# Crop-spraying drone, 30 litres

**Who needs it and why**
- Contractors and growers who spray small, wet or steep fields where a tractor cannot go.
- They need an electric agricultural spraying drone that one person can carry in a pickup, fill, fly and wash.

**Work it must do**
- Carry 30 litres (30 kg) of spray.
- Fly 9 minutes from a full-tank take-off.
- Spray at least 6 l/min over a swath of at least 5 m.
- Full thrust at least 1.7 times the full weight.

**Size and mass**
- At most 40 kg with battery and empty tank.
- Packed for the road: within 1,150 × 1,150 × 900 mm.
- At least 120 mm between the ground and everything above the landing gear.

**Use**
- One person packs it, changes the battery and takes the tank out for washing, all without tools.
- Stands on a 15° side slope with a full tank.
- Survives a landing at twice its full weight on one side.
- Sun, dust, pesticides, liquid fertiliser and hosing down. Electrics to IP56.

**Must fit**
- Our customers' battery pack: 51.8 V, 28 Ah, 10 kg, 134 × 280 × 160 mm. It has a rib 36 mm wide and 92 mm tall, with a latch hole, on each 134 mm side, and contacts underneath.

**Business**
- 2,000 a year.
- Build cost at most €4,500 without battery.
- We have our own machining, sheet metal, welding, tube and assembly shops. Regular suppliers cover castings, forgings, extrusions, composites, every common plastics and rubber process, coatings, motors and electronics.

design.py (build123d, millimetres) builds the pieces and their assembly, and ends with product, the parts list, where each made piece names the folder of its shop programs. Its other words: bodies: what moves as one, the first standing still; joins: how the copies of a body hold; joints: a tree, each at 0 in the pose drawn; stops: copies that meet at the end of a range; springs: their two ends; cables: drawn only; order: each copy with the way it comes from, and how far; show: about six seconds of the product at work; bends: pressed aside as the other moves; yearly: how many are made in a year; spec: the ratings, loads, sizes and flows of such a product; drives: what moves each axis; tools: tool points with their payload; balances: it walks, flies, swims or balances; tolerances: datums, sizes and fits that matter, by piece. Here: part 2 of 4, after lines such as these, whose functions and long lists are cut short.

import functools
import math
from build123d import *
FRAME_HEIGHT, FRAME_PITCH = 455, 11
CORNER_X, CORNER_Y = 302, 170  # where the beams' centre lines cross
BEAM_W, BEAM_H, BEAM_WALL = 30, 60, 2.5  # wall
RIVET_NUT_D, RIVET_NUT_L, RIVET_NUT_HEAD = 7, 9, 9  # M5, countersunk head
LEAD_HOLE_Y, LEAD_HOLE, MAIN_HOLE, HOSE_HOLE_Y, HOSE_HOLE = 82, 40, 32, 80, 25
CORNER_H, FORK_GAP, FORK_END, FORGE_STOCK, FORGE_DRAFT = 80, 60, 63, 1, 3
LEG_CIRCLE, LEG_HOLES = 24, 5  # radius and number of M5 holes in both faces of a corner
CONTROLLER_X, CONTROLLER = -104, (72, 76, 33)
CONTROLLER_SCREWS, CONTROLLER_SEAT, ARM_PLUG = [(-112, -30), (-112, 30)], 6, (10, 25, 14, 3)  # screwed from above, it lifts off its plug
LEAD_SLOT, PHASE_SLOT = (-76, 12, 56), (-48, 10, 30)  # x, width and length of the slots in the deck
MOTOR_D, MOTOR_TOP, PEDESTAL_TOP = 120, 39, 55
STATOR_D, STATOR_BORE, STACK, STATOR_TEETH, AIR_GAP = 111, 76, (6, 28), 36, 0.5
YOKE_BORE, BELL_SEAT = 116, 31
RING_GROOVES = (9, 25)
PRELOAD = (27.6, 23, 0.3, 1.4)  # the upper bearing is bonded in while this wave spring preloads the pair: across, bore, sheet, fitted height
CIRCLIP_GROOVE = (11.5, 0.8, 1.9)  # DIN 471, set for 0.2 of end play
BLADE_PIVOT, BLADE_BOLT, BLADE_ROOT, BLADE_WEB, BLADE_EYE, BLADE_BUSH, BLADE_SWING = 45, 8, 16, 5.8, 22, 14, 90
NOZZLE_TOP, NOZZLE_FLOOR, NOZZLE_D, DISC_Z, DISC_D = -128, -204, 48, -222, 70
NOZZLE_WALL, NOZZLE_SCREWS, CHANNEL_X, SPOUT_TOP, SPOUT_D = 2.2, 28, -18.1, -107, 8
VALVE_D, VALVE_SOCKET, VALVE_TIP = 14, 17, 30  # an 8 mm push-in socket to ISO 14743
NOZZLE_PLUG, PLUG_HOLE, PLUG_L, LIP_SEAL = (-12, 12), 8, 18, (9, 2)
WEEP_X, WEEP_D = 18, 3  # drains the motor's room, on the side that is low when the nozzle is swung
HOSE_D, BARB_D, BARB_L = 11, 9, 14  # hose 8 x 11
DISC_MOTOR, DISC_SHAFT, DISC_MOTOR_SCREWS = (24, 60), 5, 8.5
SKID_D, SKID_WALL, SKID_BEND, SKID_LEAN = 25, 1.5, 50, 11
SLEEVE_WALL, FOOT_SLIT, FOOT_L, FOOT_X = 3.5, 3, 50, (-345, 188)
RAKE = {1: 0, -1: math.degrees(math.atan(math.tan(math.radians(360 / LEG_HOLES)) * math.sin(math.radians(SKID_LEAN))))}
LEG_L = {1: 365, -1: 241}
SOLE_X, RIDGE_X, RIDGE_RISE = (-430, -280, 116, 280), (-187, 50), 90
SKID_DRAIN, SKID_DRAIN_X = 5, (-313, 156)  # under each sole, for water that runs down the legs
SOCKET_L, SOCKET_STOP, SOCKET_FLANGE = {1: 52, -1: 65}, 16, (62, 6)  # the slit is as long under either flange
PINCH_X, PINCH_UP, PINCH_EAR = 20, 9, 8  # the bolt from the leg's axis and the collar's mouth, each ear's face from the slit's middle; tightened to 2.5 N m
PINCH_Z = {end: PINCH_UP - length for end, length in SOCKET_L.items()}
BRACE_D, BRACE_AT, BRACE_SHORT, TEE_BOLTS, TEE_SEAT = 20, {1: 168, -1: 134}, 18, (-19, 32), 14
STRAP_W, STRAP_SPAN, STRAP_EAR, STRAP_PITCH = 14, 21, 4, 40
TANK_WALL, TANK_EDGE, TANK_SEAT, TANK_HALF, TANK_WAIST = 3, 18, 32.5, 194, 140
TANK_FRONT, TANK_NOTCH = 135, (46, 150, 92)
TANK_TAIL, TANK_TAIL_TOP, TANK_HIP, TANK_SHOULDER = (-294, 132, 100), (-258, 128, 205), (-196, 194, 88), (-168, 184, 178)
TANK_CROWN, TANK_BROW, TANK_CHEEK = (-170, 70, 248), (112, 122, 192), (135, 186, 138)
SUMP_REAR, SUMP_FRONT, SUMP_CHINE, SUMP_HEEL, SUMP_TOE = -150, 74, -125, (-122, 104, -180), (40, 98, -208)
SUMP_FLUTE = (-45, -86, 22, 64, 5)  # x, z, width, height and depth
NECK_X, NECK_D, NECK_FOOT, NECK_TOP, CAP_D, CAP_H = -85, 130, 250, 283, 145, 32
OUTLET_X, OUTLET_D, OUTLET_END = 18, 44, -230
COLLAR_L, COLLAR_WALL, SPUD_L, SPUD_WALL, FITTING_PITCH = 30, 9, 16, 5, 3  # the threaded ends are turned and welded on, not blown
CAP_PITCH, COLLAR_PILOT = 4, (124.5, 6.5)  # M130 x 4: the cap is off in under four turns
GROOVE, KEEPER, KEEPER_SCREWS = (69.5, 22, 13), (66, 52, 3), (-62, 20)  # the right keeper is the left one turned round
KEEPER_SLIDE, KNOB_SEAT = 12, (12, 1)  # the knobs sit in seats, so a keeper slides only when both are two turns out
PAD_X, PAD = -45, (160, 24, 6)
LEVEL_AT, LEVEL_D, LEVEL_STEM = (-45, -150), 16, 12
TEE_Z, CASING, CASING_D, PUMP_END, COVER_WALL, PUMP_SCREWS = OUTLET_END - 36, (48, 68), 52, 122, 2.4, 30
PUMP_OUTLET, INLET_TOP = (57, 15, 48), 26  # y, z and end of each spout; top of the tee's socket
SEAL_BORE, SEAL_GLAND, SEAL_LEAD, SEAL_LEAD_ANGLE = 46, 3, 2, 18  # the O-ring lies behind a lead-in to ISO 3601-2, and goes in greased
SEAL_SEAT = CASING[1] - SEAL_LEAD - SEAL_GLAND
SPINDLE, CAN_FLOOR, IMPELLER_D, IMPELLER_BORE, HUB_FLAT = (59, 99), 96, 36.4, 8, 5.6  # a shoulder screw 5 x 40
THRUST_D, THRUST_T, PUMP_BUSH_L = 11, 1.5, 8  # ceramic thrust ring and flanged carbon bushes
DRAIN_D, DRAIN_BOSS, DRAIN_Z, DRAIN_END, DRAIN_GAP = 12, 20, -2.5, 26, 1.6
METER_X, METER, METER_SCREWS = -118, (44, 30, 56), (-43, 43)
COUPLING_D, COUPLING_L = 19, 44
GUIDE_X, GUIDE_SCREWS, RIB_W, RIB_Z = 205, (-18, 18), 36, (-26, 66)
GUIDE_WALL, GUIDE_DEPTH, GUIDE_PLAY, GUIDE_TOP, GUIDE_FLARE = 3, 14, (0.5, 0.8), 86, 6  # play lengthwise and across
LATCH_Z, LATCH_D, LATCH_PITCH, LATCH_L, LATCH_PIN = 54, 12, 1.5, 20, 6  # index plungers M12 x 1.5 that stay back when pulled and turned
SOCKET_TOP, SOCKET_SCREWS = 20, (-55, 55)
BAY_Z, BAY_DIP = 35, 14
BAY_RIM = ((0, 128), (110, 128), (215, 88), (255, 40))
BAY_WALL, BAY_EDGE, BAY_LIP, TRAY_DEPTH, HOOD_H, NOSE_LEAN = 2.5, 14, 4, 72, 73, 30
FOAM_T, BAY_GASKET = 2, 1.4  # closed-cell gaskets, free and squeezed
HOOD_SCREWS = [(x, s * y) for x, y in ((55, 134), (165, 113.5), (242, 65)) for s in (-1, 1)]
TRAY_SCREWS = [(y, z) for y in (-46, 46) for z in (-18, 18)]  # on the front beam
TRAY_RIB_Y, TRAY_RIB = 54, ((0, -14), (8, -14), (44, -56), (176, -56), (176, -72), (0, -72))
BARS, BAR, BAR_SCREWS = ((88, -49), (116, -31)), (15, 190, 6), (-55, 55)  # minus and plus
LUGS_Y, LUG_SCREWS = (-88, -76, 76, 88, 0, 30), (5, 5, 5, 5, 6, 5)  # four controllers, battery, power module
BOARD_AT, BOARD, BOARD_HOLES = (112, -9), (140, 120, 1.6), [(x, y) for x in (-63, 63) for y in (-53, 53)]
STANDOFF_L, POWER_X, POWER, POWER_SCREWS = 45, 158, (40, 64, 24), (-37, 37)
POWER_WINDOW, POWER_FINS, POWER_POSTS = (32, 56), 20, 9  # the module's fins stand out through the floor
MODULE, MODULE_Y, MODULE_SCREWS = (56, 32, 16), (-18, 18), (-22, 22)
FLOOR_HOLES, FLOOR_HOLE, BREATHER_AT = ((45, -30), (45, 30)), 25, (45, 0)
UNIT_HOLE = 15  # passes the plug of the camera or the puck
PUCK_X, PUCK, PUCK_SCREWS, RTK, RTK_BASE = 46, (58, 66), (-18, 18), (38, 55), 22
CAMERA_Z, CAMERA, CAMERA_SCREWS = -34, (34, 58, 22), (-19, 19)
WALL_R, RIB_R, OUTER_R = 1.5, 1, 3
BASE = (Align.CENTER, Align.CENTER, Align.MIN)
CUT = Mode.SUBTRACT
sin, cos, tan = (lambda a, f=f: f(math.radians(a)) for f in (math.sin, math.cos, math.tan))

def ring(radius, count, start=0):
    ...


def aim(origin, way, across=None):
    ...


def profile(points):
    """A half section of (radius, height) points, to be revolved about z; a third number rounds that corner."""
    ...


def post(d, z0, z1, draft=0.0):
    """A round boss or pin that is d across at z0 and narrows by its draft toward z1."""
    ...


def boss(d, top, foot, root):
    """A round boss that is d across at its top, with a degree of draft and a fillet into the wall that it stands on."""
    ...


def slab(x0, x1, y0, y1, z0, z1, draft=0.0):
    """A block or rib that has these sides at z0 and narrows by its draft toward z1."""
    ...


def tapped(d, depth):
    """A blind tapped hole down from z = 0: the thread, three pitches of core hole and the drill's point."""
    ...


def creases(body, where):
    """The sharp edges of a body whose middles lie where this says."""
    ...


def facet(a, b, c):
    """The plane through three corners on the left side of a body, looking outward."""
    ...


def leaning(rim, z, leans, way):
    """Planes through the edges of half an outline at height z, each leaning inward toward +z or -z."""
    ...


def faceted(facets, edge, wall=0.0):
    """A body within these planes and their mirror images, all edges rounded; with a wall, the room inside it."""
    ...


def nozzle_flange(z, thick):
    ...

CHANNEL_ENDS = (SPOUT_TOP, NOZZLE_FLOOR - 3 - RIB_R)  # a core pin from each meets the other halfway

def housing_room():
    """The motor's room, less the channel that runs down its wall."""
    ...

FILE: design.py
def housing_moulding():
    r, floor, seal = NOZZLE_D / 2, NOZZLE_FLOOR, LIP_SEAL[0] / 2
    with BuildPart() as part:
        revolve(profile([(2.7, floor - 7), (5.3, floor - 7), (5.5, floor - 3, RIB_R), (r - 3, floor - 3, RIB_R), (r - 2.8, floor - 11), (r - 1, floor - 11), (r, NOZZLE_TOP),
                         (seal + 0.3, NOZZLE_TOP), (seal + 0.3, floor), (seal, floor - 0.3), (seal, floor - LIP_SEAL[1]), (2.6, floor - LIP_SEAL[1])]), Axis.Z)
        add(nozzle_flange(NOZZLE_TOP, -3))
        add(housing_room(), mode=CUT)
        with PolarLocations(NOZZLE_SCREWS, 3):
            add(post(6, NOZZLE_TOP - 1, NOZZLE_TOP - 9, 1))
            add(post(2.3, NOZZLE_TOP, NOZZLE_TOP - 9), mode=CUT)
        with Locations((CHANNEL_X, 0)):  # the liquid runs down the wall and out into the disc's well
            add(post(SPOUT_D + 0.1, SPOUT_TOP, NOZZLE_TOP - 1, -0.55))
            add([post(5.2, end, sum(CHANNEL_ENDS) / 2, 0.6) for end in CHANNEL_ENDS], mode=CUT)
        with Locations(*ring(DISC_MOTOR_SCREWS, 2, 90)):  # each head has a flat seat in the fillet
            add([post(3.3, floor, floor - 3), post(5.7, floor - 3, floor - 3 - RIB_R, -3)], mode=CUT)
        with Locations((WEEP_X, 0)):
            add(post(WEEP_D, floor, floor - 3), mode=CUT)
    return part.part


def make_nozzle_housing():
    """Its spout is cut parallel for the valve's collet and O-ring."""
    r, foot = SPOUT_D / 2, SPOUT_TOP - VALVE_SOCKET
    with BuildPart() as part:
        add(housing_moulding())
        with Locations((CHANNEL_X, 0)):
            add(Solid.revolve(profile([(r, foot), (r + 1, foot), (r + 1, SPOUT_TOP), (r - 0.5, SPOUT_TOP), (r, SPOUT_TOP - 0.5)]), 360, Axis.Z), mode=CUT)
    return part.part


def make_spray_disc():
    r = DISC_D / 2
    with BuildPart() as part:
        with PolarLocations(0, 24):  # vanes part the film into drops
            add(slab(26, r - 0.6, -0.5, 0.5, DISC_Z + 7.5, DISC_Z + 1, -1))
        revolve(profile([(24, DISC_Z), (r + 1, DISC_Z), (r + 1, DISC_Z + 5), (24, DISC_Z + 0.5)]), Axis.Z, mode=CUT)
        revolve(profile([(0, DISC_Z), (25, DISC_Z), (r, DISC_Z + 4), (r, DISC_Z + 5.4), (24.6, DISC_Z + 2), (5.2, DISC_Z + 2), (5, DISC_Z + 8), (0, DISC_Z + 8)]), Axis.Z)
        with BuildSketch(Plane.XY.offset(DISC_Z)):
            Circle(DISC_SHAFT / 2 + 0.05)
            with Locations((DISC_SHAFT / 2 + 0.55, 0)):
                Rectangle(2, 6, mode=CUT)
        extrude(amount=8, mode=CUT)
    return part.part


# ---------------------------------------------------------------- landing gear

def sole(x):
    """Height in the skid's plane at which its tube stands on a foot sleeve."""
    above = SKID_D / 2 + SLEEVE_WALL - FRAME_HEIGHT - x * sin(FRAME_PITCH) + CORNER_H / 2 * cos(FRAME_PITCH)
    return above / (cos(SKID_LEAN) * cos(FRAME_PITCH))


def down_leg(end, distance):
    return end * (CORNER_X + distance * sin(RAKE[end])), -distance * cos(RAKE[end])


SKID = [down_leg(-1, SOCKET_STOP), down_leg(-1, LEG_L[-1]), *((x, sole(x)) for x in SOLE_X[:2]), *((x, sole(x) + RIDGE_RISE) for x in RIDGE_X),
        *((x, sole(x)) for x in SOLE_X[2:]), down_leg(1, LEG_L[1]), down_leg(1, SOCKET_STOP)]
SKID_DRAINS = [aim((x, sole(x), 0), (sole(0) - sole(1), 1, 0)) * Pos(0, 0, -SKID_D / 2) for x in SKID_DRAIN_X]


def make_skid():
    with BuildPart() as part:
        with BuildLine() as path:
            FilletPolyline(*SKID, radius=SKID_BEND)
        with BuildSketch(Plane(SKID[0], z_dir=Vector(SKID[1]) - SKID[0])):
            Circle(SKID_D / 2)
            Circle(SKID_D / 2 - SKID_WALL, mode=CUT)
        sweep(path=path.wire())
        with Locations(*SKID_DRAINS):
            add(post(SKID_DRAIN, -1, SKID_D / 2), mode=CUT)
    return part.part


def socket_tilt(end):
    return math.degrees(math.acos(cos(RAKE[end]) * cos(SKID_LEAN)))


@functools.cache
def socket_casting(end):
    """A slit collar on a slanted flange; z runs up the leg."""
    flange, (d, thick), mouth = Rot(0, socket_tilt(end), 0), SOCKET_FLANGE, -SOCKET_L[end]
    with BuildPart() as part:
        add(post(SKID_D + 7, mouth, 25, -1))
        add(slab(10, PINCH_X + 6, -PINCH_EAR, PINCH_EAR, mouth, 0, -1))
        split(bisect_by=Plane(flange), keep=Keep.BOTTOM)
        fillet(creases(part.part, lambda at: mouth + 1 < at.Z < mouth / 2 and at.X < PINCH_X), OUTER_R)  # roots of the ears
        add(Solid.make_loft([Wire.make_circle(d / 2, Plane(flange)), Wire.make_circle(d / 2 - 0.4, Plane(Pos(0, 0, -thick / cos(socket_tilt(end))) * flange))]))
        split(bisect_by=Plane((0, d / 2 - 0.6, 0), z_dir=Vector(0, cos(1.5), 0) - Plane(flange).z_dir * sin(1.5)), keep=Keep.BOTTOM)  # flat for the gate
        add(post(SKID_D - 0.4, mouth, -SOCKET_STOP, 0.6), mode=CUT)
        add([post(SKID_D - 3, -SOCKET_STOP, 20, 1.5), post(SKID_D + 1.6, mouth, mouth + 2.5, 30)], mode=CUT)
        slit = slab(0, 40, -2.4, 2.4, mouth, 0, 1.2)
        add(slit.split(Plane(flange).offset(-thick - 0.3), keep=Keep.BOTTOM), mode=CUT)
    return part.part


def socket_screws():
    return ring(LEG_CIRCLE, LEG_HOLES)[1:]


def leg_socket(end):
    with BuildPart() as part:
        add(socket_casting(end))
        add(post(SKID_D, -SOCKET_L[end], -SOCKET_STOP), mode=CUT)
        with Locations(*[Rot(0, socket_tilt(end), 0) * Pos(x, y) for x, y in socket_screws()]):
            add(post(5.5, 0, -SOCKET_FLANGE[1]), mode=CUT)
        with Locations(aim((PINCH_X, 0, PINCH_Z[end]), (0, 1, 0))):
            Cylinder(2.75, 2 * PINCH_EAR + 6, mode=CUT)
    return part.part


def make_front_leg_socket():
    return leg_socket(1)


def make_rear_leg_socket():
    return leg_socket(-1)


def brace_half_span(end):
    return CORNER_Y + BRACE_AT[end] * cos(RAKE[end]) * sin(SKID_LEAN)


def brace(end):
    half = brace_half_span(end)
    with BuildPart() as part:
        Cylinder(BRACE_D / 2, 2 * (half - BRACE_SHORT))
        Cylinder(BRACE_D / 2 - SKID_WALL, 2 * half, mode=CUT)
        with Locations(*[aim((0, 0, s * (half - TEE_BOLTS[1])), (1, 0, 0)) for s in (-1, 1)]):
            Cylinder(2.25, BRACE_D, mode=CUT)
    return part.part


def make_front_brace():
    return brace(1)


def make_rear_brace():
    return brace(-1)


TEE_SKEW = 10.2  # between the skews of the front and the rear leg to its brace
TEE_LEG = aim((0, 0, 0), (sin(TEE_SKEW), cos(TEE_SKEW), 0))


def brace_trough(end):
    return Rot(0, 90, 0) * post(BRACE_D + 0.5, 0, end)


def tee_half(side):
    """Half a clamp round leg and brace; x runs along the brace. The halves stand 1 apart, so that the bolts squeeze the leg."""
    with BuildPart() as part:
        with Locations(TEE_LEG):
            add(Solid.revolve(profile([(0, -22.5), (SKID_D / 2 + 3.5, -22), (SKID_D / 2 + 3.5, 22), (0, 22.5)]), 360, Axis.Z))
        with Locations(Rot(0, 90, 0)):
            add(Solid.revolve(profile([(0, 0), (BRACE_D / 2 + 3.5, 0), (BRACE_D / 2 + 3.5, 44), (0, 44.5)]), 360, Axis.Z))
        with Locations((TEE_BOLTS[0], 0)):
            add(post(12, 0, side * 4.5, 2))
        with Locations((TEE_BOLTS[1], 0)):
            add(post(10, 0, side * TEE_SEAT, 2))
        split(bisect_by=Plane.XY.offset(side * 0.5), keep=Keep.TOP if side > 0 else Keep.BOTTOM)
        with Locations(TEE_LEG):
            Cylinder(SKID_D / 2, 60, mode=CUT)
        add(brace_trough(50), mode=CUT)
        with Locations(*[(x, 0) for x in TEE_BOLTS]):
            add(post(4.5, 0, side * TEE_SEAT, -0.6), mode=CUT)
        with Locations((TEE_BOLTS[0] - 1, 0)):
            add(post(10.4, side * 4.5, side * 20, -2), mode=CUT)
    return part.part


def make_tee_half_a():
    return tee_half(1)


def make_tee_half_b():
    return tee_half(-1)


FOOT_BOLT = SKID_D / 2 + 8.5


def foot_section():
    with BuildSketch() as section:
        Circle(SKID_D / 2 + SLEEVE_WALL)
        Rectangle(2 * SLEEVE_WALL + FOOT_SLIT, FOOT_BOLT + 5, align=(Align.CENTER, Align.MIN))
        Circle(SKID_D / 2, mode=CUT)
        Rectangle(FOOT_SLIT, 40, align=(Align.CENTER, Align.MIN), mode=CUT)
    return section.sketch


def make_foot_sleeve():
    with BuildPart() as part:
        extrude(foot_section(), amount=FOOT_L / 2, both=True)
        with Locations(aim((0, FOOT_BOLT, 0), (1, 0, 0))):
            Cylinder(2.25, 12, mode=CUT)
    return part.part


def strap_room(d, half):
    with BuildPart() as part:
        with BuildSketch(Plane.XZ):
            with Locations((0, d / 2)):
                Circle(d / 2)
            Polygon((-d / 2 - 1.1, -4), (d / 2 + 1.1, -4), (d / 2, d / 2), (-d / 2, d / 2), align=None)
        extrude(amount=half, both=True)
    return part.part


def strap(d):
    """Draws a tube against the flat back of a radar or antenna at z = 0; its ears stand 0.5 clear."""
    r = d / 2
    with BuildPart() as part:
        with BuildSketch(Plane.XZ):
            with Locations((0, r)):
                Circle(r + 3)
            Polygon((-r - 3.8, 0.5), (r + 3.8, 0.5), (r + 3, r), (-r - 3, r), align=None)
            with Locations((0, 0.5 + STRAP_EAR / 2)):
                Rectangle(2 * STRAP_SPAN + 14, STRAP_EAR)
        extrude(amount=STRAP_W, both=True)
        add(strap_room(d, STRAP_W), mode=CUT)
        with BuildSketch(Plane.XY.offset(0.5)):
            RectangleRounded(2 * STRAP_SPAN + 12, STRAP_W, 4)
        extrude(amount=d + 4, taper=1, mode=Mode.INTERSECT)
        with Locations(*ring(STRAP_SPAN, 2)):
            add(post(4.5, 0, 6, -1), mode=CUT)
    return part.part


def make_brace_strap():
    return strap(BRACE_D)


def make_leg_strap():
    return strap(SKID_D)


# ---------------------------------------------------------------- tank and pumps

def across(a, b, way):
    """A facet from a to b in the side view that runs across the tank, with draft from its parting line."""
    normal = Vector(b[2] - a[2], 0, a[0] - b[0]).normalized() * way
    return (a[0], 0, a[2]), normal + Vector(0, 0.02, 0)


LEVEL_FACET = across((SUMP_FRONT, 0, 0), (SUMP_FRONT, 0, -100), -1)


@functools.cache
def tank_belly():
    chin = (-140, TANK_HALF, TANK_SEAT)
    upper = [across(TANK_TAIL, TANK_TAIL_TOP, -1), across(TANK_TAIL_TOP, TANK_CROWN, -1), across(TANK_CROWN, TANK_BROW, -1), across(TANK_BROW, TANK_CHEEK, -1),
             across(TANK_CHEEK, (TANK_FRONT, 0, 0), -1), across((0, 0, TANK_SEAT), chin, -1), across(chin, TANK_TAIL, -1),
             ((0, TANK_HALF, 0), (0, 1, 0)), facet(TANK_TAIL, TANK_TAIL_TOP, TANK_HIP), facet(TANK_HIP, TANK_SHOULDER, TANK_CHEEK),
             facet(TANK_SHOULDER, TANK_BROW, TANK_CHEEK), facet(TANK_TAIL_TOP, TANK_SHOULDER, TANK_CROWN)]
    knee = (SUMP_FRONT, 0, SUMP_TOE[2] + 30)
    lower = [across(SUMP_HEEL, (SUMP_REAR, 0, 0), -1), across(SUMP_TOE, SUMP_HEEL, -1), across(knee, SUMP_TOE, -1), LEVEL_FACET, ((0, 0, 90), (0, 0, 1)),
             ((0, TANK_WAIST, 0), (0, 1, 0)), facet((0, TANK_WAIST, SUMP_CHINE), (-100, TANK_WAIST, SUMP_CHINE), SUMP_TOE), ((SUMP_FRONT - 26, TANK_WAIST, 0), (1, 1, 0))]
    x, y, z = TANK_NOTCH
    with BuildPart() as body:
        add(faceted(upper, TANK_EDGE))
        for side in (-1, 1):  # notches for the arm clips
            with BuildSketch(Plane((0, side * y, 0), x_dir=(1, 0, 0), z_dir=(0, side, 0))):
                with Locations((x + 100, side * (100 - z))):
                    RectangleRounded(200, 200, 14)
            extrude(amount=60, taper=-3, mode=CUT)
        fillet(creases(body.part, lambda at: True), 6)
        add(faceted(lower, TANK_EDGE))
        for side in (-1, 1):  # grooves for the keepers
            with BuildPart(mode=CUT) as groove:
                with BuildSketch(Plane((0, side * (TANK_WAIST - GROOVE[2]), -BEAM_H / 2 - KEEPER[2] + GROOVE[1] / 2), x_dir=(1, 0, 0), z_dir=(0, side, 0))):
                    RectangleRounded(*GROOVE[:2], 3.5)
                extrude(amount=GROOVE[2] + 2, taper=-5)
                fillet(groove.faces().sort_by(Axis((0, 0, 0), (0, side, 0)))[0].edges(), 3)
        fillet(creases(body.part, lambda at: BEAM_H / 2 < at.Z < TANK_SEAT + 12), 6)
        fillet(creases(body.part, lambda at: abs(at.Z) < BEAM_H + 10 and abs(at.Y) > TANK_WAIST - 1), 6)
        x, z, wide, high, deep = SUMP_FLUTE
        for side in (-1, 1):  # a flute stiffens each side of the sump
            with BuildSketch(Plane((x, side * (TANK_WAIST - deep), z), x_dir=(1, 0, 0), z_dir=(0, side, 0))):
                RectangleRounded(wide - 2 * deep, high - 2 * deep, 5)
            extrude(amount=deep + 1, taper=-45, mode=CUT)
        fillet(creases(body.part, lambda at: abs(at.X - x) < wide and abs(at.Z - z) < high / 2 + 1), 5)
    return body.part


@functools.cache
def tank_body(wall=0):
    """The belly with its filler neck and outlet; with a wall, the room inside it."""
    r = NECK_D / 2 - wall
    with BuildPart() as body:
        add(tank_belly())
        if wall:
            offset(amount=-wall)
        with Locations((NECK_X, 0)):
            add(Solid.revolve(profile([(0, 190), (r + 22, 190), (r, NECK_FOOT), (r, NECK_TOP - COLLAR_L), (0, NECK_TOP - COLLAR_L)]), 360, Axis.Z))
        with Locations((OUTLET_X, 0)):
            add(post(OUTLET_D - 2 * wall, OUTLET_END + SPUD_L, SUMP_HEEL[2]))
        fillet(creases(body.part, lambda at: 190 < at.Z < NECK_FOOT or OUTLET_END + SPUD_L + 1 < at.Z < SUMP_HEEL[2]), 4 + wall)
    return body.part


LEVEL_NORMAL = Vector(1, -0.02, 0).normalized()
LEVEL = aim((SUMP_FRONT + 0.02 * LEVEL_AT[0], *LEVEL_AT), LEVEL_NORMAL)


def make_tank():
    with BuildPart() as part:
        add(tank_body())
        add(tank_body(TANK_WALL), mode=CUT)
        with Locations(LEVEL):
            Cylinder(LEVEL_D / 2, 4 * TANK_WALL, mode=CUT)
    return part.part


STRAINER_T, STRAINER_DEPTH, CAP_GASKET_T, CAP_GAP, VENT_D, RING_NUT_H = 2, 60, 6, 4, 10, 21
RUN_OUT, CAP_RUN_OUT, THREAD_DEPTH, CAP_GROOVE = 3.5, 10, 0.54, (-1, -6)  # the depth is in pitches
STRAINER_R, STRAINER_RIM = NECK_D / 2 - COLLAR_WALL - 1, NECK_D / 2 - COLLAR_WALL + 2
CAP_SEAT = NECK_TOP + CAP_GAP

# (radius, height) down each bore; the strainer lies sunk in the collar, so that the cap's gasket seals on the collar itself
COLLAR_BORE = ((STRAINER_RIM + 0.5, 0), (STRAINER_RIM + 0.5, -STRAINER_T), (NECK_D / 2 - COLLAR_WALL, -STRAINER_T), (NECK_D / 2 - COLLAR_WALL, -COLLAR_L))
SPUD_BORE = ((OUTLET_D / 2 - SPUD_WALL, 0), (OUTLET_D / 2 - SPUD_WALL, -SPUD_L))


def fitting_skin(d, pilot=None):
    """(radius, height) from the sealing face out to the thread, by way of a plain pilot."""
    if pilot:
        r, length = pilot[0] / 2, pilot[1]
        return [(r - 0.4, 0), (r, -0.4), (r, -length), (d / 2, r - d / 2 - length)]
    return [(d / 2 - 1, 0), (d / 2, -1)]


def fitting(skin, bore):
    """A threaded ring that hangs from its sealing face at z = 0."""
    with BuildPart() as part:
        revolve(profile([*bore, (skin[-1][0], bore[-1][1]), *skin[::-1]]), Axis.Z)
    return part.part


def make_filler_collar():
    return fitting(fitting_skin(NECK_D, COLLAR_PILOT), COLLAR_BORE)


def make_outlet_spud():
    return fitting(fitting_skin(OUTLET_D), SPUD_BORE)


def screw_cap(bore, pitch, outer, high, flutes):
    """A fluted cap that hangs from its seat at z = 0, with stock for its thread."""
    core = bore / 2 - THREAD_DEPTH * pitch
    with BuildPart() as part:
        revolve(profile([(0, 3), (bore / 2 + 1, 3), (bore / 2 + 3.1, 1), (bore / 2 + 3.4, 3 - high), (core - 0.2, 3 - high), (core - 0.5, 0), (0, 0)]), Axis.Z)
        with PolarLocations(0, flutes):
            add(slab(bore / 2 + 1.5, outer / 2, -1.6, 1.6, 3 - high, 0.5, 1.5))
    return part.part


def cap_moulding():
    with BuildPart() as part:
        add(screw_cap(NECK_D, CAP_PITCH, CAP_D, CAP_H, 24))
        revolve(profile([(42, 2), (45, 2), (44.6, 9), (42.4, 9)]), Axis.Z)
        revolve(profile([(NECK_D / 2 + 1, 3 - CAP_H), (CAP_D / 2 + 0.3, 3 - CAP_H), (CAP_D / 2 + 0.2, 5.5 - CAP_H), (NECK_D / 2 + 1, 5.5 - CAP_H)]), Axis.Z)  # a bead round the rim
        with PolarLocations(0, 4, 45):  # grips
            add(slab(14, 43.5, -1.3, 1.3, 2, 8, 2))
        add(post(VENT_D, 0, 3), mode=CUT)
    return part.part


def threaded(moulding, bore, pitch, high, run_out=RUN_OUT, groove=None):
    """A groove behind the thread's run-out keeps a gasket in."""
    with BuildPart() as part:
        add(moulding)
        add([post(bore, -run_out, 3 - high), post(bore - 2 * THREAD_DEPTH * pitch, 0, -run_out)], mode=CUT)
        if groove:
            add(post(bore, *groove), mode=CUT)
    return part.part


def make_tank_cap():
    return threaded(cap_moulding(), NECK_D, CAP_PITCH, CAP_H, CAP_RUN_OUT, CAP_GROOVE)


def make_strainer():
    r, floor = STRAINER_R, -STRAINER_DEPTH
    with BuildPart() as part:
        revolve(profile([(0, floor), (r - 12, floor), (r, 0), (STRAINER_RIM, 0), (STRAINER_RIM, STRAINER_T), (r - 1.2, STRAINER_T), (r - 13.3, floor + 1.6), (0, floor + 1.6)]), Axis.Z)
        with BuildSketch(Plane.XY.offset(floor)):
            for radius, count in ((17, 12), (34.5, 30)):
                with PolarLocations(radius, count):
                    SlotOverall(15, 2)
        extrude(amount=1.6, mode=CUT)
    return part.part


def washer(outer, bore, thick):
    with BuildPart() as part:
        with BuildSketch():
            Circle(outer / 2)
            Circle(bore / 2, mode=CUT)
        extrude(amount=thick)
    return part.part


def make_cap_gasket():
    return washer(NECK_D - 2, NECK_D - 22, CAP_GASKET_T)


def make_tank_pad():
    with BuildPart() as part:
        with BuildSketch():
            RectangleRounded(*PAD[:2], 4)
        extrude(amount=PAD[2])
    return part.part


KEEPER_OUT = CORNER_Y - (TANK_WAIST - GROOVE[2] + 3.5) - KEEPER[1] / 2  # from its middle to its screws


def make_tank_keeper():
    """Its tongue reaches into the tank's groove, and slides out of it along two slots."""
    x, y, end, back = KEEPER[0] / 2, KEEPER[1] / 2, KEEPER_SCREWS[0] - 9, KEEPER_OUT - KEEPER_SLIDE - 8
    with BuildPart() as part:
        with BuildSketch() as plan:
            Polygon((-x, -y), (x, -y), (x, y), (end, y), (end, back), (-x, back), align=None)
            fillet(plan.vertices(), 2)
            with Locations(*[(at, KEEPER_OUT - KEEPER_SLIDE / 2) for at in KEEPER_SCREWS]):
                SlotCenterToCenter(KEEPER_SLIDE, 5.5, rotation=90, mode=CUT)
        extrude(amount=KEEPER[2])
        with Locations(*[(at, KEEPER_OUT) for at in KEEPER_SCREWS]):
            add(post(KNOB_SEAT[0], 0, KNOB_SEAT[1]), mode=CUT)
    return part.part


FILTER_T, FILTER_GAP, FILTER_BORE, FILTER_L, INLET_FLANGE, INLET_D = 2.5, 2, 25, 60, 3, 22
NUT_SEAT = OUTLET_END - FILTER_GAP - INLET_FLANGE


def nut_moulding():
    with BuildPart() as part:
        add(screw_cap(OUTLET_D, FITTING_PITCH, OUTLET_D + 13, RING_NUT_H, 16))
        add(post(INLET_D + 6, 0, 3), mode=CUT)
    return part.part


def make_ring_nut():
    return threaded(nut_moulding(), OUTLET_D, FITTING_PITCH, RING_NUT_H)


def make_pump_inlet():
    r, end = INLET_D / 2, TEE_Z + INLET_TOP - 12 - NUT_SEAT
    with BuildPart() as part:
        revolve(profile([(r - 2.2, INLET_FLANGE), (OUTLET_D / 2 - 2, INLET_FLANGE), (OUTLET_D / 2 - 2, 0), (r + 2.6, 0), (r + 2.5, end + 12), (r - 0.05, end + 12), (r - 0.2, end), (r - 2.6, end)]), Axis.Z)
    return part.part


PUMP_SIDES = [aim((0, 0, 0), (0, side, 0), (1, 0, 0)) for side in (1, -1)]  # z runs out along each pump
DRAIN = aim((-DRAIN_END, 0, DRAIN_Z), (-1, 0, 0))


def tee_cores():
    """The wet rooms: bore and casing of each pump, the inlet, and the two spouts."""
    (near, far), r = CASING, SEAL_BORE / 2
    mouth = [(r, far - SEAL_LEAD, RIB_R), (r + SEAL_LEAD * tan(SEAL_LEAD_ANGLE), far, 0.2), (r + 1, far), (r + 1, far + 1)]
    pump = Solid.revolve(profile([(0, 0), (10, 0), (10.5, near + 3, OUTER_R), (21.4, near + 3, WALL_R), (21.6, SEAL_SEAT), (r - 0.05, SEAL_SEAT), *mouth, (0, far + 1)]), 360, Axis.Z)
    inlet = Solid.revolve(profile([(0, 0), (8.3, 0), (8.5, INLET_TOP - 12), (INLET_D / 2 - 0.15, INLET_TOP - 12), (INLET_D / 2, INLET_TOP), (0, INLET_TOP)]), 360, Axis.Z)
    spouts = [Pos(0, side * PUMP_OUTLET[0], PUMP_OUTLET[1]) * Rot(0, 90, 0) * post(BARB_D - 2.4, PUMP_OUTLET[2], 6, 0.6) for side in (1, -1)]
    return [side * pump for side in PUMP_SIDES], inlet, spouts


def tee_pins():
    """Pilot holes for the cover's screws, and a core hole between each and the casing."""
    far = CASING[1]
    return [side * Pos(*at) * post(d, far, far - deep, 0.6) for side in PUMP_SIDES for r, d, deep in ((PUMP_SCREWS, 3, 13), (PUMP_SCREWS - 4, 2.4, 10.5)) for at in ring(r, 4)]


def pump_casing():
    """One arm of the tee along z, solid, with the lugs for the cover's screws."""
    near, far = CASING
    with BuildPart() as part:
        revolve(profile([(0, 0), (12.8, 0), (13.2, near, WALL_R), (CASING_D / 2 - 1.2, near + 0.4, OUTER_R), (CASING_D / 2 - 0.4, far), (0, far)]), Axis.Z)
        with BuildSketch(Plane.XY.offset(far)):
            with PolarLocations(PUMP_SCREWS - 4.5, 4):
                SlotCenterToCenter(9, 8)
        extrude(amount=13, dir=(0, 0, -1), taper=1)
        fillet(creases(part.part, lambda at: near < at.Z < far - 1 and math.hypot(at.X, at.Y) < CASING_D / 2), WALL_R)
    return part.part


def tee_moulding():
    (near, far), r = CASING, INLET_D / 2 + 2.7
    pumps, inlet, spouts = tee_cores()
    in_middle = lambda at: abs(at.Y) < INLET_D and at.Z < INLET_TOP - 1 and at.X > 1 - DRAIN_END
    with BuildPart() as part:
        with Locations(*PUMP_SIDES):
            add(pump_casing())
        revolve(profile([(0, -r), (r, -r, r - 0.5), (r, INLET_TOP), (0, INLET_TOP)]), Axis.Z)
        fillet(creases(part.part, in_middle), WALL_R)
        add(DRAIN * post(DRAIN_BOSS, 0, -DRAIN_END, -0.6))
        fillet(creases(part.part, in_middle), RIB_R)
        with Locations(*[Pos(0, side * PUMP_OUTLET[0], PUMP_OUTLET[1]) * Rot(0, 90, 0) for side in (1, -1)]):
            add(post(BARB_D, PUMP_OUTLET[2], 0, -0.6))
        fillet(creases(part.part, lambda at: BARB_D < at.X < CASING_D / 2 and at.Z > BARB_D and near < abs(at.Y) < far - 1), RIB_R)
        add([*tee_pins(), *pumps, inlet, *spouts, DRAIN * post(DRAIN_D - 2, 0, -DRAIN_END, 0.6)], mode=CUT)
    return part.part


def make_pump_tee():
    with BuildPart() as part:
        add(tee_moulding())
        add(DRAIN * tapped(DRAIN_D, 13), mode=CUT)
    return part.part


def pump_flange(z):
    with BuildPart() as part:
        with BuildSketch(Plane.XY.offset(z)):
            Circle(CASING_D / 2 + 1)
            with PolarLocations(PUMP_SCREWS - 3, 4):
                SlotOverall(15, 9)
            with PolarLocations(PUMP_SCREWS, 4):
                Circle(1.95, mode=CUT)
        extrude(amount=3)
    return part.part


def can_moulding():
    """Parts the wet rotor from the dry stator, and holds the spindle. A shoulder pushes the O-ring past the tee's lead-in."""
    far, seat, shoulder, tip = CASING[1], SPINDLE[1], SEAL_SEAT + SEAL_GLAND, SEAL_SEAT - 1.5
    with BuildPart() as part:
        add(pump_flange(far))
        revolve(profile([(16, far + 1), (16, far), (19.2, far, WALL_R), (19.4, tip), (21.1, tip), (21.4, tip + 0.8), (21.45, shoulder), (SEAL_BORE / 2 - 0.15, shoulder), (SEAL_BORE / 2 - 0.1, far, 0.6),
                         (CASING_D / 2, far), (CASING_D / 2, far + 1)]), Axis.Z)
        revolve(profile([(0, far + 2), (16, far + 2), (16, far + 3), (13.2, far + 3, WALL_R), (12.9, CAN_FLOOR + 2, OUTER_R), (4.8, CAN_FLOOR + 2, WALL_R), (4.5, seat + 15), (0, seat + 15)]), Axis.Z)
        revolve(profile([(0, far - 1), (15.5, far - 1), (15.5, far), (11.8, far, OUTER_R), (11.5, CAN_FLOOR, WALL_R), (2.8, CAN_FLOOR), (2.52, CAN_FLOOR + 0.4), (2.5, seat), (1.5, seat), (1.35, seat + 11), (0, seat + 11)]), Axis.Z, mode=CUT)
    return part.part


def make_pump_can():
    with BuildPart() as part:
        add(can_moulding())
        with Locations(aim((0, 0, SPINDLE[1]), (0, 0, -1))):
            add(tapped(4, 9.5), mode=CUT)
    return part.part


HUB = (SPINDLE[0] + 2 * THRUST_T + 0.2, CAN_FLOOR - THRUST_T - 0.4)  # between the flanges of its bushes; a ring under the spindle's head takes the thrust


def impeller_moulding():
    near, far = CASING
    with BuildPart() as part:
        revolve(profile([(3.5, HUB[0]), (6, HUB[0]), (6.1, far - 4, RIB_R), (20, far - 4), (20, far - 2), (6.7, far - 2, RIB_R), (6.6, 76), (6.25, 76), (6.07, HUB[1]), (3.85, HUB[1])]), Axis.Z)
        add(slab(HUB_FLAT, 9, -7, 7, 76, CAN_FLOOR, -0.6), mode=CUT)
        with BuildSketch(Plane.XY.offset(far - 3.5)):  # vanes
            with PolarLocations(13.2, 6, 30):
                SlotOverall(9.6, 1.8)
        extrude(amount=far - 3.5 - (near + 3.9), dir=(0, 0, -1), taper=1)
        fillet(creases(part.part, lambda at: abs(at.Z - far + 4) < 0.1 and math.hypot(at.X, at.Y) < 19), RIB_R)
        add(post(IMPELLER_D, near, HUB[1]), mode=Mode.INTERSECT)
    return part.part


def make_impeller():
    with BuildPart() as part:
        add(impeller_moulding())
        add(post(IMPELLER_BORE, *HUB), mode=CUT)
    return part.part


def make_pump_cover():
    z, r = CASING[1] + 3, CASING_D / 2
    with BuildPart() as part:
        add(pump_flange(z))
        revolve(profile([(0, z + 3), (r + 0.4, z + 3), (r - 0.3, PUMP_END - 3), (r - 3.3, PUMP_END), (0, PUMP_END)]), Axis.Z)
        revolve(profile([(0, z), (r - 2, z), (r - 2.7, PUMP_END - 4), (r - 4.3, PUMP_END - COVER_WALL), (0, PUMP_END - COVER_WALL)]), Axis.Z, mode=CUT)
        add(post(PLUG_HOLE, PUMP_END - COVER_WALL, PUMP_END), mode=CUT)
    return part.part


# ---------------------------------------------------------------- nose and battery

FRAME = Pos(0, 0, FRAME_HEIGHT) * Rot(0, -FRAME_PITCH, 0)

BAY_IN_FRAME = Pos(CORNER_X + BEAM_W / 2, 0, BAY_Z) * Rot(0, BAY_DIP, 0)
TRAY_FLOOR = BAY_WALL - TRAY_DEPTH
NOSE = aim((BAY_RIM[-1][0] + CAMERA_Z * tan(NOSE_LEAN), 0, CAMERA_Z), (cos(NOSE_LEAN), 0, -sin(NOSE_LEAN)), (sin(NOSE_LEAN), 0, cos(NOSE_LEAN)))


def on_beam(y, z):
    """A place on the front beam's face in the nose's coordinates, looking forward."""
    return BAY_IN_FRAME.inverse() * aim((CORNER_X + BEAM_W / 2, y, z), (1, 0, 0))


@functools.cache
def tray_body(wall=0.0):
    return faceted([*leaning(BAY_RIM, 0, [BAY_DIP, 4, 16, 26, NOSE_LEAN], -1), ((0, 0, -TRAY_DEPTH), (0, 0, -1)), ((0, 0, 25), (0, 0, 1))], BAY_EDGE, wall)


@functools.cache
def hood_body(wall=0.0):
    brow, nose = (95, 0, HOOD_H), (BAY_RIM[-1][0], 0, 12)
    return faceted([*leaning(BAY_RIM, 0, [3, 7, 20, 14, 10], 1), ((0, 0, HOOD_H), (0, 0, 1)), (brow, (brow[2] - nose[2], 0, nose[0] - brow[0])),
                    facet((0, 122, 48), (0, 78, HOOD_H), (110, 124, 30)), ((0, 0, -25), (0, 0, -1))], BAY_EDGE, wall)


def bay_outline(more, ears=True):
    """The seam's outline, larger by so much."""
    with BuildSketch() as plan:
        Polygon(*[(x, -y) for x, y in BAY_RIM], *BAY_RIM[::-1], align=None)
        fillet(plan.vertices(), BAY_EDGE)
        offset(amount=more)
        if ears:
            with Locations(*HOOD_SCREWS):
                Circle(5.5)
    return plan.sketch


def unit_holes(screws):
    """Along y, for the lead and the two screws of a unit that sits outside the nose."""
    return [(0, UNIT_HOLE), *((y, 3.4) for y in screws)]


def tray_side_holes():
    """Through the rear wall and through the nose; z looks outward."""
    rear = [*((s * LEAD_HOLE_Y, 0, LEAD_HOLE) for s in (-1, 1)), (0, 0, MAIN_HOLE), *((y, z, 5.5) for y, z in TRAY_SCREWS)]
    return [(on_beam(y, z) * Rot(180, 0, 0), d) for y, z, d in rear] + [(NOSE * Pos(0, y), d) for y, d in unit_holes(CAMERA_SCREWS)]


STANDOFF_Z = BOARD_AT[1] - STANDOFF_L
POWER_Z = TRAY_FLOOR + POWER_POSTS
# Posts on the tray's floor: where, their top, their diameter, their hole and its depth
TRAY_POSTS = [*(((x, y), z, 8.5, 3.4, 13) for x, z in BARS for y in BAR_SCREWS), *(((BOARD_AT[0] + x, y), STANDOFF_Z, 8, 4, 8) for x, y in BOARD_HOLES),
              *(((POWER_X, y), POWER_Z, 7, 2.8, 9) for y in POWER_SCREWS)]


def tray_room():
    """The room inside, less the ribs and posts, which stand on fillets."""
    with BuildPart() as part:
        add(tray_body(BAY_WALL))
        for y in (-TRAY_RIB_Y, TRAY_RIB_Y):  # ribs carry the floor's load to the screws in the beam
            with BuildSketch(Plane.XZ.offset(-y)):
                Polygon(*TRAY_RIB[::-1], align=None)
            add(extrude(amount=3, both=True, mode=Mode.PRIVATE) & slab(0, 200, y - 0.6, y + 0.6, -10, -TRAY_DEPTH, -0.55), mode=CUT)
        for at, top, d, hole, depth in TRAY_POSTS:
            with Locations(at):
                add(post(d, top, TRAY_FLOOR - 0.5, -1), mode=CUT)
        fillet(creases(part.part, lambda at: not tray_body(BAY_WALL + 0.1).is_inside(at) and at.Z < -20), RIB_R)
    return part.part


def tray_moulding():
    with BuildPart() as part:
        extrude(bay_outline(BAY_LIP), amount=-BAY_WALL)
        add(tray_body())
        split(bisect_by=Plane.XY, keep=Keep.BOTTOM)
        fillet(creases(part.part, lambda at: abs(at.Z + BAY_WALL) < 0.1 and tray_body(-0.5).is_inside(at)), WALL_R)
        with Locations(*HOOD_SCREWS):
            add(post(6.5, -1, -10, 1))
            add(post(2.8, 0, -10), mode=CUT)
        add(tray_room(), mode=CUT)
        for at, top, d, hole, depth in TRAY_POSTS:
            with Locations(at):
                add(post(hole, top, top - depth), mode=CUT)
        add(tray_wells(), mode=CUT)
        with Locations(*FLOOR_HOLES):
            add(post(FLOOR_HOLE, -TRAY_DEPTH, TRAY_FLOOR), mode=CUT)
        with Locations(BREATHER_AT):
            add(post(VENT_D, -TRAY_DEPTH, TRAY_FLOOR), mode=CUT)
        with BuildSketch(Plane.XY.offset(-TRAY_DEPTH)):
            with Locations((POWER_X, 0)):
                RectangleRounded(*POWER_WINDOW, 2)
        extrude(amount=BAY_WALL, mode=CUT)
    return part.part


def make_tray():
    with BuildPart() as part:
        add(tray_moulding())
        for place, d in tray_side_holes():
            with Locations(place):
                Cylinder(d / 2, 2 * BAY_WALL + 0.4, mode=CUT)
    return part.part


def tray_wells():
    """The tall posts are cored from below."""
    return [Pos(*at) * post(5.2, -TRAY_DEPTH - 1, top - depth - 2, 1) for at, top, d, hole, depth in TRAY_POSTS if top - depth > TRAY_FLOOR + 2]


def make_hood():
    with BuildPart() as part:
        extrude(bay_outline(BAY_LIP), amount=BAY_WALL)
        add(hood_body())
        split(bisect_by=Plane.XY)
        add(hood_body(BAY_WALL), mode=CUT)
        with Locations(*HOOD_SCREWS):  # feet limit the gasket's squeeze
            add(post(6.6, 0, -BAY_GASKET, 2))
            add(post(3.9, -BAY_GASKET, BAY_WALL), mode=CUT)
        for y, d in unit_holes(PUCK_SCREWS):
            with Locations((PUCK_X, y)):
                add(post(d, HOOD_H - BAY_WALL, HOOD_H), mode=CUT)
    return part.part


def make_hood_gasket():
    with BuildPart() as part:
        with BuildSketch():
            add(bay_outline(BAY_LIP))
            add(bay_outline(-BAY_WALL, False), mode=CUT)
            with Locations(*HOOD_SCREWS):
                Circle(3.3, mode=CUT)
        extrude(amount=FOAM_T)
    return part.part


def unit_gasket(outline, screws):
    with BuildPart() as part:
        with BuildSketch():
            add(outline)
            for y, d in unit_holes(screws):
                with Locations((0, y)):
                    Circle(d / 2, mode=CUT)
        extrude(amount=FOAM_T)
    return part.part


def make_puck_gasket():
    return unit_gasket(Circle(PUCK[0] / 2 - 1), PUCK_SCREWS)


def make_camera_gasket():
    return unit_gasket(RectangleRounded(CAMERA[0] - 4, CAMERA[1] - 6, 7), CAMERA_SCREWS)


def make_power_gasket():
    """Self-adhesive on the tray's side."""
    with BuildPart() as part:
        with BuildSketch():
            RectangleRounded(*POWER[:2], 4)
            RectangleRounded(*POWER_WINDOW, 2, mode=CUT)
        extrude(amount=FOAM_T)
    return part.part


def make_busbar():
    with BuildPart() as part:
        with BuildSketch():
            Rectangle(*BAR[:2])
            for y, d in (*zip(LUGS_Y, LUG_SCREWS), *((y, 4.5) for y in BAR_SCREWS)):
                with Locations((0, y)):
                    Circle(d / 2, mode=CUT)
        extrude(amount=BAR[2])
    return part.part


BOARD_CORNER = 5
BOARD_DRILLS = [*BOARD_HOLES, *((x, y) for x in MODULE_SCREWS for y in MODULE_Y)]


def make_connector_board():
    with BuildPart() as part:
        with BuildSketch():
            RectangleRounded(*BOARD[:2], BOARD_CORNER)
            with Locations(*BOARD_DRILLS):
                Circle(1.6, mode=CUT)
        extrude(amount=BOARD[2])
    return part.part


def guide_moulding():
    """A channel for the battery's rib, with a floor, a flared mouth and a boss for the latch; y is up and z points at the battery."""
    half, (low, high) = RIB_W / 2 + GUIDE_PLAY[0], RIB_Z

    def funnel(x, y):
        side = [(x, y), (x, high), (x + GUIDE_FLARE, GUIDE_TOP), (x + GUIDE_FLARE, GUIDE_TOP + 5)]
        return [*side, *((-a, b) for a, b in side[::-1])]

    with BuildPart() as part:
        with BuildSketch():
            Polygon(*funnel(half + 3.5, low - 4), align=None)
        extrude(amount=GUIDE_DEPTH, taper=1)
        with BuildSketch(Plane.XY.offset(GUIDE_WALL)):
            Polygon(*funnel(half, low), align=None)
        extrude(amount=GUIDE_DEPTH, taper=-0.6, mode=CUT)
        fillet(creases(part.part, lambda at: abs(at.Z - GUIDE_WALL) < 0.1 and at.Y < GUIDE_TOP + 4 or abs(at.Y - low) < 1 and at.Z < GUIDE_DEPTH - 1), WALL_R)
        split(bisect_by=Plane((0, GUIDE_TOP, 0), z_dir=(0, cos(2), sin(2))), keep=Keep.BOTTOM)
        split(bisect_by=Plane((0, high, GUIDE_DEPTH), z_dir=(0, GUIDE_FLARE, GUIDE_TOP - high)), keep=Keep.BOTTOM)  # these ramps centre the pack across
        with Locations((0, LATCH_Z)):
            add(boss(LATCH_D + 8, GUIDE_WALL - LATCH_L, 0, WALL_R))
            add([post(LATCH_D - 2, 0, z, -0.6) for z in (GUIDE_WALL - LATCH_L, GUIDE_WALL)], mode=CUT)
        with Locations(*[(0, y) for y in GUIDE_SCREWS]):
            add(post(5.5, 0, GUIDE_WALL), mode=CUT)
    return part.part


def make_battery_guide():
    with BuildPart() as part:
        add(guide_moulding())
        with Locations((0, LATCH_Z)):
            add(post(LATCH_D, GUIDE_WALL - LATCH_L, GUIDE_WALL), mode=CUT)
    return part.part


def antenna_base_screws():
    return [ring(LEG_CIRCLE, LEG_HOLES)[k] for k in (0, 2, 3)]


def make_antenna_base():
    r, top = RTK[0] / 2, RTK_BASE
    with BuildPart() as part:
        revolve(profile([(r - 2.4, 0, OUTER_R), (LEG_CIRCLE + 5.5, 0), (LEG_CIRCLE + 5.4, 3), (r + 0.3, 3, WALL_R), (r - 0.2, top), (6.2, top), (6.2, top - 3), (r - 2.9, top - 3, WALL_R)]), Axis.Z)
        with Locations(*antenna_base_screws()):  # each head has a flat seat in the fillet
            add([post(5.5, 0, 3), post(9, 3, 3 + WALL_R, -3)], mode=CUT)
    return part.part


# ---------------------------------------------------------------- bought parts, with their bearing face on z = 0

HEADS = {3: (5.5, 3, 2.5), 4: (7, 4, 3), 5: (8.5, 5, 4), 6: (10, 6, 5)}  # ISO 4762: across, high, key
NUTS = {4: (7, 3.2, 5), 5: (8, 4.7, 6.2), 6: (10, 5.2, 7), 8: (13, 6.8, 9.2)}  # ISO 10511: flats, hexagon, height
SHOULDERS = {5: (4, 8, 9, 4, 2.5), 6: (5, 9.5, 10, 4.5, 3), 8: (6, 11, 13, 5.5, 4), 10: (8, 13, 16, 7, 5)}  # ISO 7379: thread, its length, head across and high, key


def turned(points):
    with BuildPart() as part:
        revolve(profile(points), Axis.Z)
    return part.part


def headed(points, key, top, deep):
    with BuildPart() as part:
        revolve(profile(points), Axis.Z)
        with BuildSketch(Plane.XY.offset(top)):
            RegularPolygon(key / 2, 6, major_radius=False)
        extrude(amount=-deep, mode=CUT)
    return part.part


def shank(d, length):
    return [(0, -length), (d / 2 - 0.12 * d, -length), (d / 2, 0.12 * d - length), (d / 2, 0)]


def cap_screw(d, length):
    across, high, key = HEADS[d]
    return headed([*shank(d, length), (across / 2, 0), (across / 2, 0.9 * high), (0.45 * across, high), (0, high)], key, high, 0.55 * high)


def button_screw(d, length):
    return headed([*shank(d, length), (0.95 * d, 0), (0.95 * d, 0.08 * d), (0.86 * d, 0.22 * d), (0.38 * d, 0.55 * d), (0, 0.55 * d)], 0.6 * d, 0.55 * d, 0.3 * d)


def tapping_screw(d, length):
    return headed([(0, -length), (0.1 * d, -length), (d / 2, 0.8 * d - length), (d / 2, 0), (0.95 * d, 0), (0.95 * d, 0.48 * d), (0.63 * d, 0.83 * d), (0, 0.83 * d)], 0.6 * d, 0.83 * d, 0.4 * d)


def shoulder_bolt(d, length):
    m, b, across, high, key = SHOULDERS[d]
    r = d / 2 - 0.015
    return headed([(0, -length - b), (0.4 * m, -length - b), (m / 2, 0.6 - length - b), (m / 2, -length), (r - 0.3, -length), (r, 0.3 - length), (r, 0), (across / 2, 0), (across / 2, high - 0.5), (across / 2 - 0.5, high), (0, high)], key, high, 0.6 * high)


def nut(d, flats, hexagon, high):
    with BuildPart() as part:
        with BuildSketch():
            RegularPolygon(flats / 2, 6, major_radius=False)
        extrude(amount=hexagon)
        Cylinder(0.47 * flats, high, align=BASE)
        Cylinder(d / 2, high, align=BASE, mode=CUT)
    return part.part


def lock_nut(d):
    return nut(d, *NUTS[d])


def sleeve(outer, bore, z0, z1):
    return turned([(bore / 2, z0), (outer / 2, z0), (outer / 2, z1), (bore / 2, z1)])


def o_ring(bore, cord):
    with BuildPart() as part:
        Torus((bore + cord) / 2, cord / 2)
    return part.part


def rivet_nut():
    r, head = RIVET_NUT_D / 2, RIVET_NUT_HEAD / 2
    return turned([(2.5, -RIVET_NUT_L), (r, -RIVET_NUT_L), (r, r - head), (head, 0), (2.5, 0)])


def safety_pin():
    with BuildPart() as part:
        revolve(profile([*shank(5, 26), (4, 0), (4, 2), (2.5, 2), (2.5, 9.4), (1.9, 10), (0, 10)]), Axis.Z)
        with Locations((10.25, 0, 0)):
            add(sleeve(22, 19, 6.6, 8))
    return part.part


def thumb_screw():
    with BuildPart() as part:
        revolve(profile([*shank(5, 12), (5, 0), (5, 7.5), (9.5, 7.5), (10, 8), (10, 11), (9.5, 11.5), (0, 11.5)]), Axis.Z)
        with PolarLocations(10.2, 18):
            Box(1, 1, 24, rotation=(0, 0, 45), mode=CUT)
    return part.part


def latch_body():
    with BuildPart() as part:
        with BuildSketch():
            RegularPolygon(7, 6, major_radius=False)
        extrude(amount=7)
        revolve(profile([*shank(LATCH_D, LATCH_L), (0, 0)]), Axis.Z)
        Cylinder(LATCH_PIN / 2 + 0.03, 3 * LATCH_L, mode=CUT)
    return part.part


def latch_plunger():
    return turned([*shank(LATCH_PIN, LATCH_L + LATCH_PIN)[:3], (LATCH_PIN / 2, 7.05), (7.5, 7.05), (8, 16), (12.5, 21), (12.5, 25), (8, 30), (0, 31)])


def preload_spring():
    outer, bore, thick, high = PRELOAD
    wave = (high - thick) / 2
    rims = [Edge.make_spline([(*at, wave * (1 + cos(30 * k))) for k, at in enumerate(ring(d / 2, 36))], periodic=True) for d in (bore, outer)]
    with BuildPart() as part:
        extrude(Face.make_surface_from_curves(*rims), amount=thick, dir=(0, 0, 1))
    return part.part


def blade_bush():
    return sleeve(BLADE_BUSH, BLADE_BOLT + 0.05, -BLADE_ROOT / 2, BLADE_ROOT / 2)


def lip_seal():
    r, shaft, wide = LIP_SEAL[0] / 2 + 0.02, DISC_SHAFT / 2, LIP_SEAL[1]
    return turned([(shaft + 0.4, 0), (r, 0), (r, -wide), (r - 0.7, -wide), (r - 0.7, -0.7), (shaft + 0.7, -0.7), (shaft + 0.3, -1.8), (shaft - 0.04, -1.6)])


def pump_bush():
    r = IMPELLER_BORE / 2 + 0.02
    return turned([(2.53, THRUST_T), (THRUST_D / 2, THRUST_T), (THRUST_D / 2, 0), (r, 0), (r, 0.5 - PUMP_BUSH_L), (r - 0.3, -PUMP_BUSH_L), (2.53, -PUMP_BUSH_L)])


def hose_coupling():
    """Body and insert each shut when they are parted; drawn as one"""
    r, barb, body = COUPLING_D / 2, BARB_D / 2, COUPLING_L - BARB_L
    return turned([(barb + 0.5, 1 - BARB_L), (7.5, 1 - BARB_L), (7.5, 2), (r, 4), (r, 20), (7, 20), (7, body), (barb, body), (barb, COUPLING_L), (3, COUPLING_L), (3, 0), (barb - 0.04, 0), (barb - 0.04, 2 - BARB_L)])


def lead_plug(wall):
    """A keyed plug on its panel socket; drawn as one"""
    r = PLUG_HOLE / 2
    return turned([(0, -wall - 2), (r - 0.4, -wall - 2), (r + 0.4, -wall), (r, -wall), (r, 0), (5.5, 0), (5.5, 9), (4.6, 9), (4.6, 14), (3, PLUG_L), (0, PLUG_L)])


def grommet(hole, bore, panel):
    r, lip = hole / 2, hole / 2 + 2.5
    return turned([(bore / 2, 1.5), (lip, 1.5), (lip, 0), (r, 0), (r, -panel), (lip - 1, -panel), (r, -panel - 1.5), (bore / 2, -panel - 1.5)])


def circlip():
    with BuildPart() as part:
        with BuildSketch():
            Circle(7.6)
            with Locations(*ring(7, 1, 68), *ring(7, 1, 112)):
                Circle(1.7)
            Circle(CIRCLIP_GROOVE[0] / 2, mode=CUT)
            Rectangle(2.4, 12, align=(Align.CENTER, Align.MIN), mode=CUT)
        extrude(amount=1)
    return part.part


def motor_stator():
    with BuildPart() as part:
        add(sleeve(STATOR_D, STATOR_BORE + 0.04, *STACK))
        add(sleeve(STATOR_D - 5, STATOR_BORE + 8, STACK[0] - 4, STACK[1] + 3))  # coils
        with PolarLocations(0, STATOR_TEETH, 5):
            add(slab(STATOR_BORE / 2 + 3.5, STATOR_D, -0.6, 0.6, 0, 40), mode=CUT)
    return part.part


def magnet_ring():
    inner, yoke = STATOR_D / 2 + AIR_GAP, YOKE_BORE / 2 + 0.02
    grooves = [(MOTOR_D / 2 - deep, z + dz) for z in RING_GROOVES for deep, dz in ((0, -0.8), (0.4, -0.4), (0.4, 0.4), (0, 0.8))]
    return turned([(yoke, 4), (MOTOR_D / 2, 4), *grooves, (MOTOR_D / 2, BELL_SEAT - 0.5), (MOTOR_D / 2 - 0.5, BELL_SEAT), (yoke, BELL_SEAT), (yoke, STACK[1]), (inner, STACK[1]), (inner, STACK[0]), (yoke, STACK[0])])


def case(size, edge, holes=(), d=0, depth=0):
    """A cased unit that stands on z = 0, with tapped holes in its underside."""
    with BuildPart() as part:
        with BuildSketch():
            RectangleRounded(*size[:2], edge)
        extrude(amount=size[2])
        chamfer(part.edges().group_by(Axis.Z)[-1], min(edge / 2, size[2] / 4))
        for at in holes:
            with Locations(at):
                Cylinder(d / 2, depth, align=BASE, mode=CUT)
    return part.part


CONTROLLER_HOLES = [(x - CONTROLLER_X, y) for x, y in CONTROLLER_SCREWS]
RADAR_HOLES = [(x, y) for y in (-STRAP_PITCH / 2, STRAP_PITCH / 2) for x in (-STRAP_SPAN, STRAP_SPAN)]
MODULE_HOLES, PUCK_HOLES, CAMERA_HOLES = [(x, 0) for x in MODULE_SCREWS], [(0, y) for y in PUCK_SCREWS], [(0, y) for y in CAMERA_SCREWS]


def arm_plug():
    """Two cut corners key it, and a barb on each long side latches it."""
    wide, long, deep, proud = ARM_PLUG
    with BuildPart() as part:
        with BuildSketch(Plane.XY.offset(-proud)) as plan:
            Rectangle(wide, long)
            chamfer(plan.vertices().group_by(Axis.Y)[0], 2)
        extrude(amount=deep + proud)
        add(slab(-wide / 2 - 0.4, wide / 2 + 0.4, -4, 4, 4, 7, 10))
    return part.part


def speed_controller():
    with BuildPart() as part:
        add(case(CONTROLLER, 8, CONTROLLER_HOLES, 5.5, CONTROLLER_SEAT))
        with Locations(*CONTROLLER_HOLES):
            add(post(10, CONTROLLER_SEAT, CONTROLLER[2]), mode=CUT)
        add(Pos(LEAD_SLOT[0] - CONTROLLER_X, 0) * arm_plug(), mode=CUT)
        with Locations((0, 0, CONTROLLER[2])):
            with GridLocations(0, 7, 1, 9):
                Box(CONTROLLER[0], 4, 20, mode=CUT)
    return part.part


def whip():
    with BuildPart() as part:
        add(case((2 * STRAP_SPAN + 10, STRAP_W, 9), 4, ring(STRAP_SPAN, 2), 4, 9))
        revolve(profile([(0, 9), (4.5, 9), (4.5, 18), (3.2, 21), (2.6, 66), (0, 67)]), Axis.Z)
    return part.part


def puck():
    with BuildPart() as part:
        Cylinder(PUCK[0] / 2, PUCK[1], align=BASE)
        fillet(part.edges().sort_by(Axis.Z)[-1], 4)
        add(sleeve(PUCK[0] + 1, PUCK[0] - 1.5, 13, 14), mode=CUT)
        with Locations(*PUCK_HOLES):
            Cylinder(1.5, 7, align=BASE, mode=CUT)
    return part.part


def camera():
    with BuildPart() as part:
        add(case(CAMERA, 8, CAMERA_HOLES, 3, 7))
        with Locations((0, 0, CAMERA[2])):
            Cylinder(9, 4, align=BASE)
            with Locations((0, -19), (0, 19)):
                Cylinder(6, 2, mode=CUT)
    return part.part


def eared(size, ears, hole, thick):
    """A cased unit with two ears along y."""
    with BuildPart() as part:
        add(case(size, 4))
        with BuildSketch():
            SlotCenterToCenter(ears[1] - ears[0], 2.4 * hole, rotation=90)
            with Locations(*[(0, y) for y in ears]):
                Circle(hole / 2, mode=CUT)
        extrude(amount=thick)
    return part.part


def power_module():
    """Its base plate lies on the gasket, with the fins in the rotors' wash."""
    base = BAY_GASKET - POWER_POSTS
    with BuildPart() as part:
        add(eared(POWER, POWER_SCREWS, 3.9, 2))
        with BuildSketch():
            RectangleRounded(*POWER[:2], 4)
        extrude(amount=base)
        with BuildSketch(Plane.XY.offset(base)):
            with GridLocations(0, 5.7, 1, 10):
                Rectangle(POWER_WINDOW[0] - 2, 1.5)
        extrude(amount=-POWER_FINS)
    return part.part


METER_PORTS, METER_BARB = (22, 44), METER[0] / 2 + BARB_L  # under the beam, and from the meter's middle


def flow_meter():
    with BuildPart() as part:
        add(eared((METER[1], METER[0], METER[2]), METER_SCREWS, 5.5, 4))
        with Locations(*[aim((0, 0, z), (0, 1, 0)) for z in METER_PORTS]):
            Cylinder(BARB_D / 2, 2 * METER_BARB)
            Cylinder(3, 2 * METER_BARB, mode=CUT)
    return part.part


CONTACTS, CONTACT_X, SOCKET_FACE = (-18, 18), 268, CORNER_X - BEAM_W / 2


def battery_socket():
    with BuildPart() as part:
        add(slab(SOCKET_FACE - 34, SOCKET_FACE, -45, 45, -28, SOCKET_TOP))
        add(slab(SOCKET_FACE - 4, SOCKET_FACE, SOCKET_SCREWS[0] - 8, SOCKET_SCREWS[1] + 8, -10, 10))
        with Locations(*[aim((SOCKET_FACE, y, 0), (1, 0, 0)) for y in SOCKET_SCREWS]):
            Cylinder(2.75, 8, mode=CUT)
        with Locations(*[(CONTACT_X, y, SOCKET_TOP) for y in CONTACTS]):
            Box(19.4, 3, 44, mode=CUT)
            add(slab(-11.5, 11.5, -3.3, 3.3, 0, -3, 30), mode=CUT)
        with Locations((CONTACT_X, 0, SOCKET_TOP)):  # signal contacts
            Box(13.4, 9.8, 22, mode=CUT)
    return part.part


def guide_place(side):
    return aim((GUIDE_X, side * (CORNER_Y - BEAM_W / 2), 0), (0, -side, 0), (side, 0, 0))
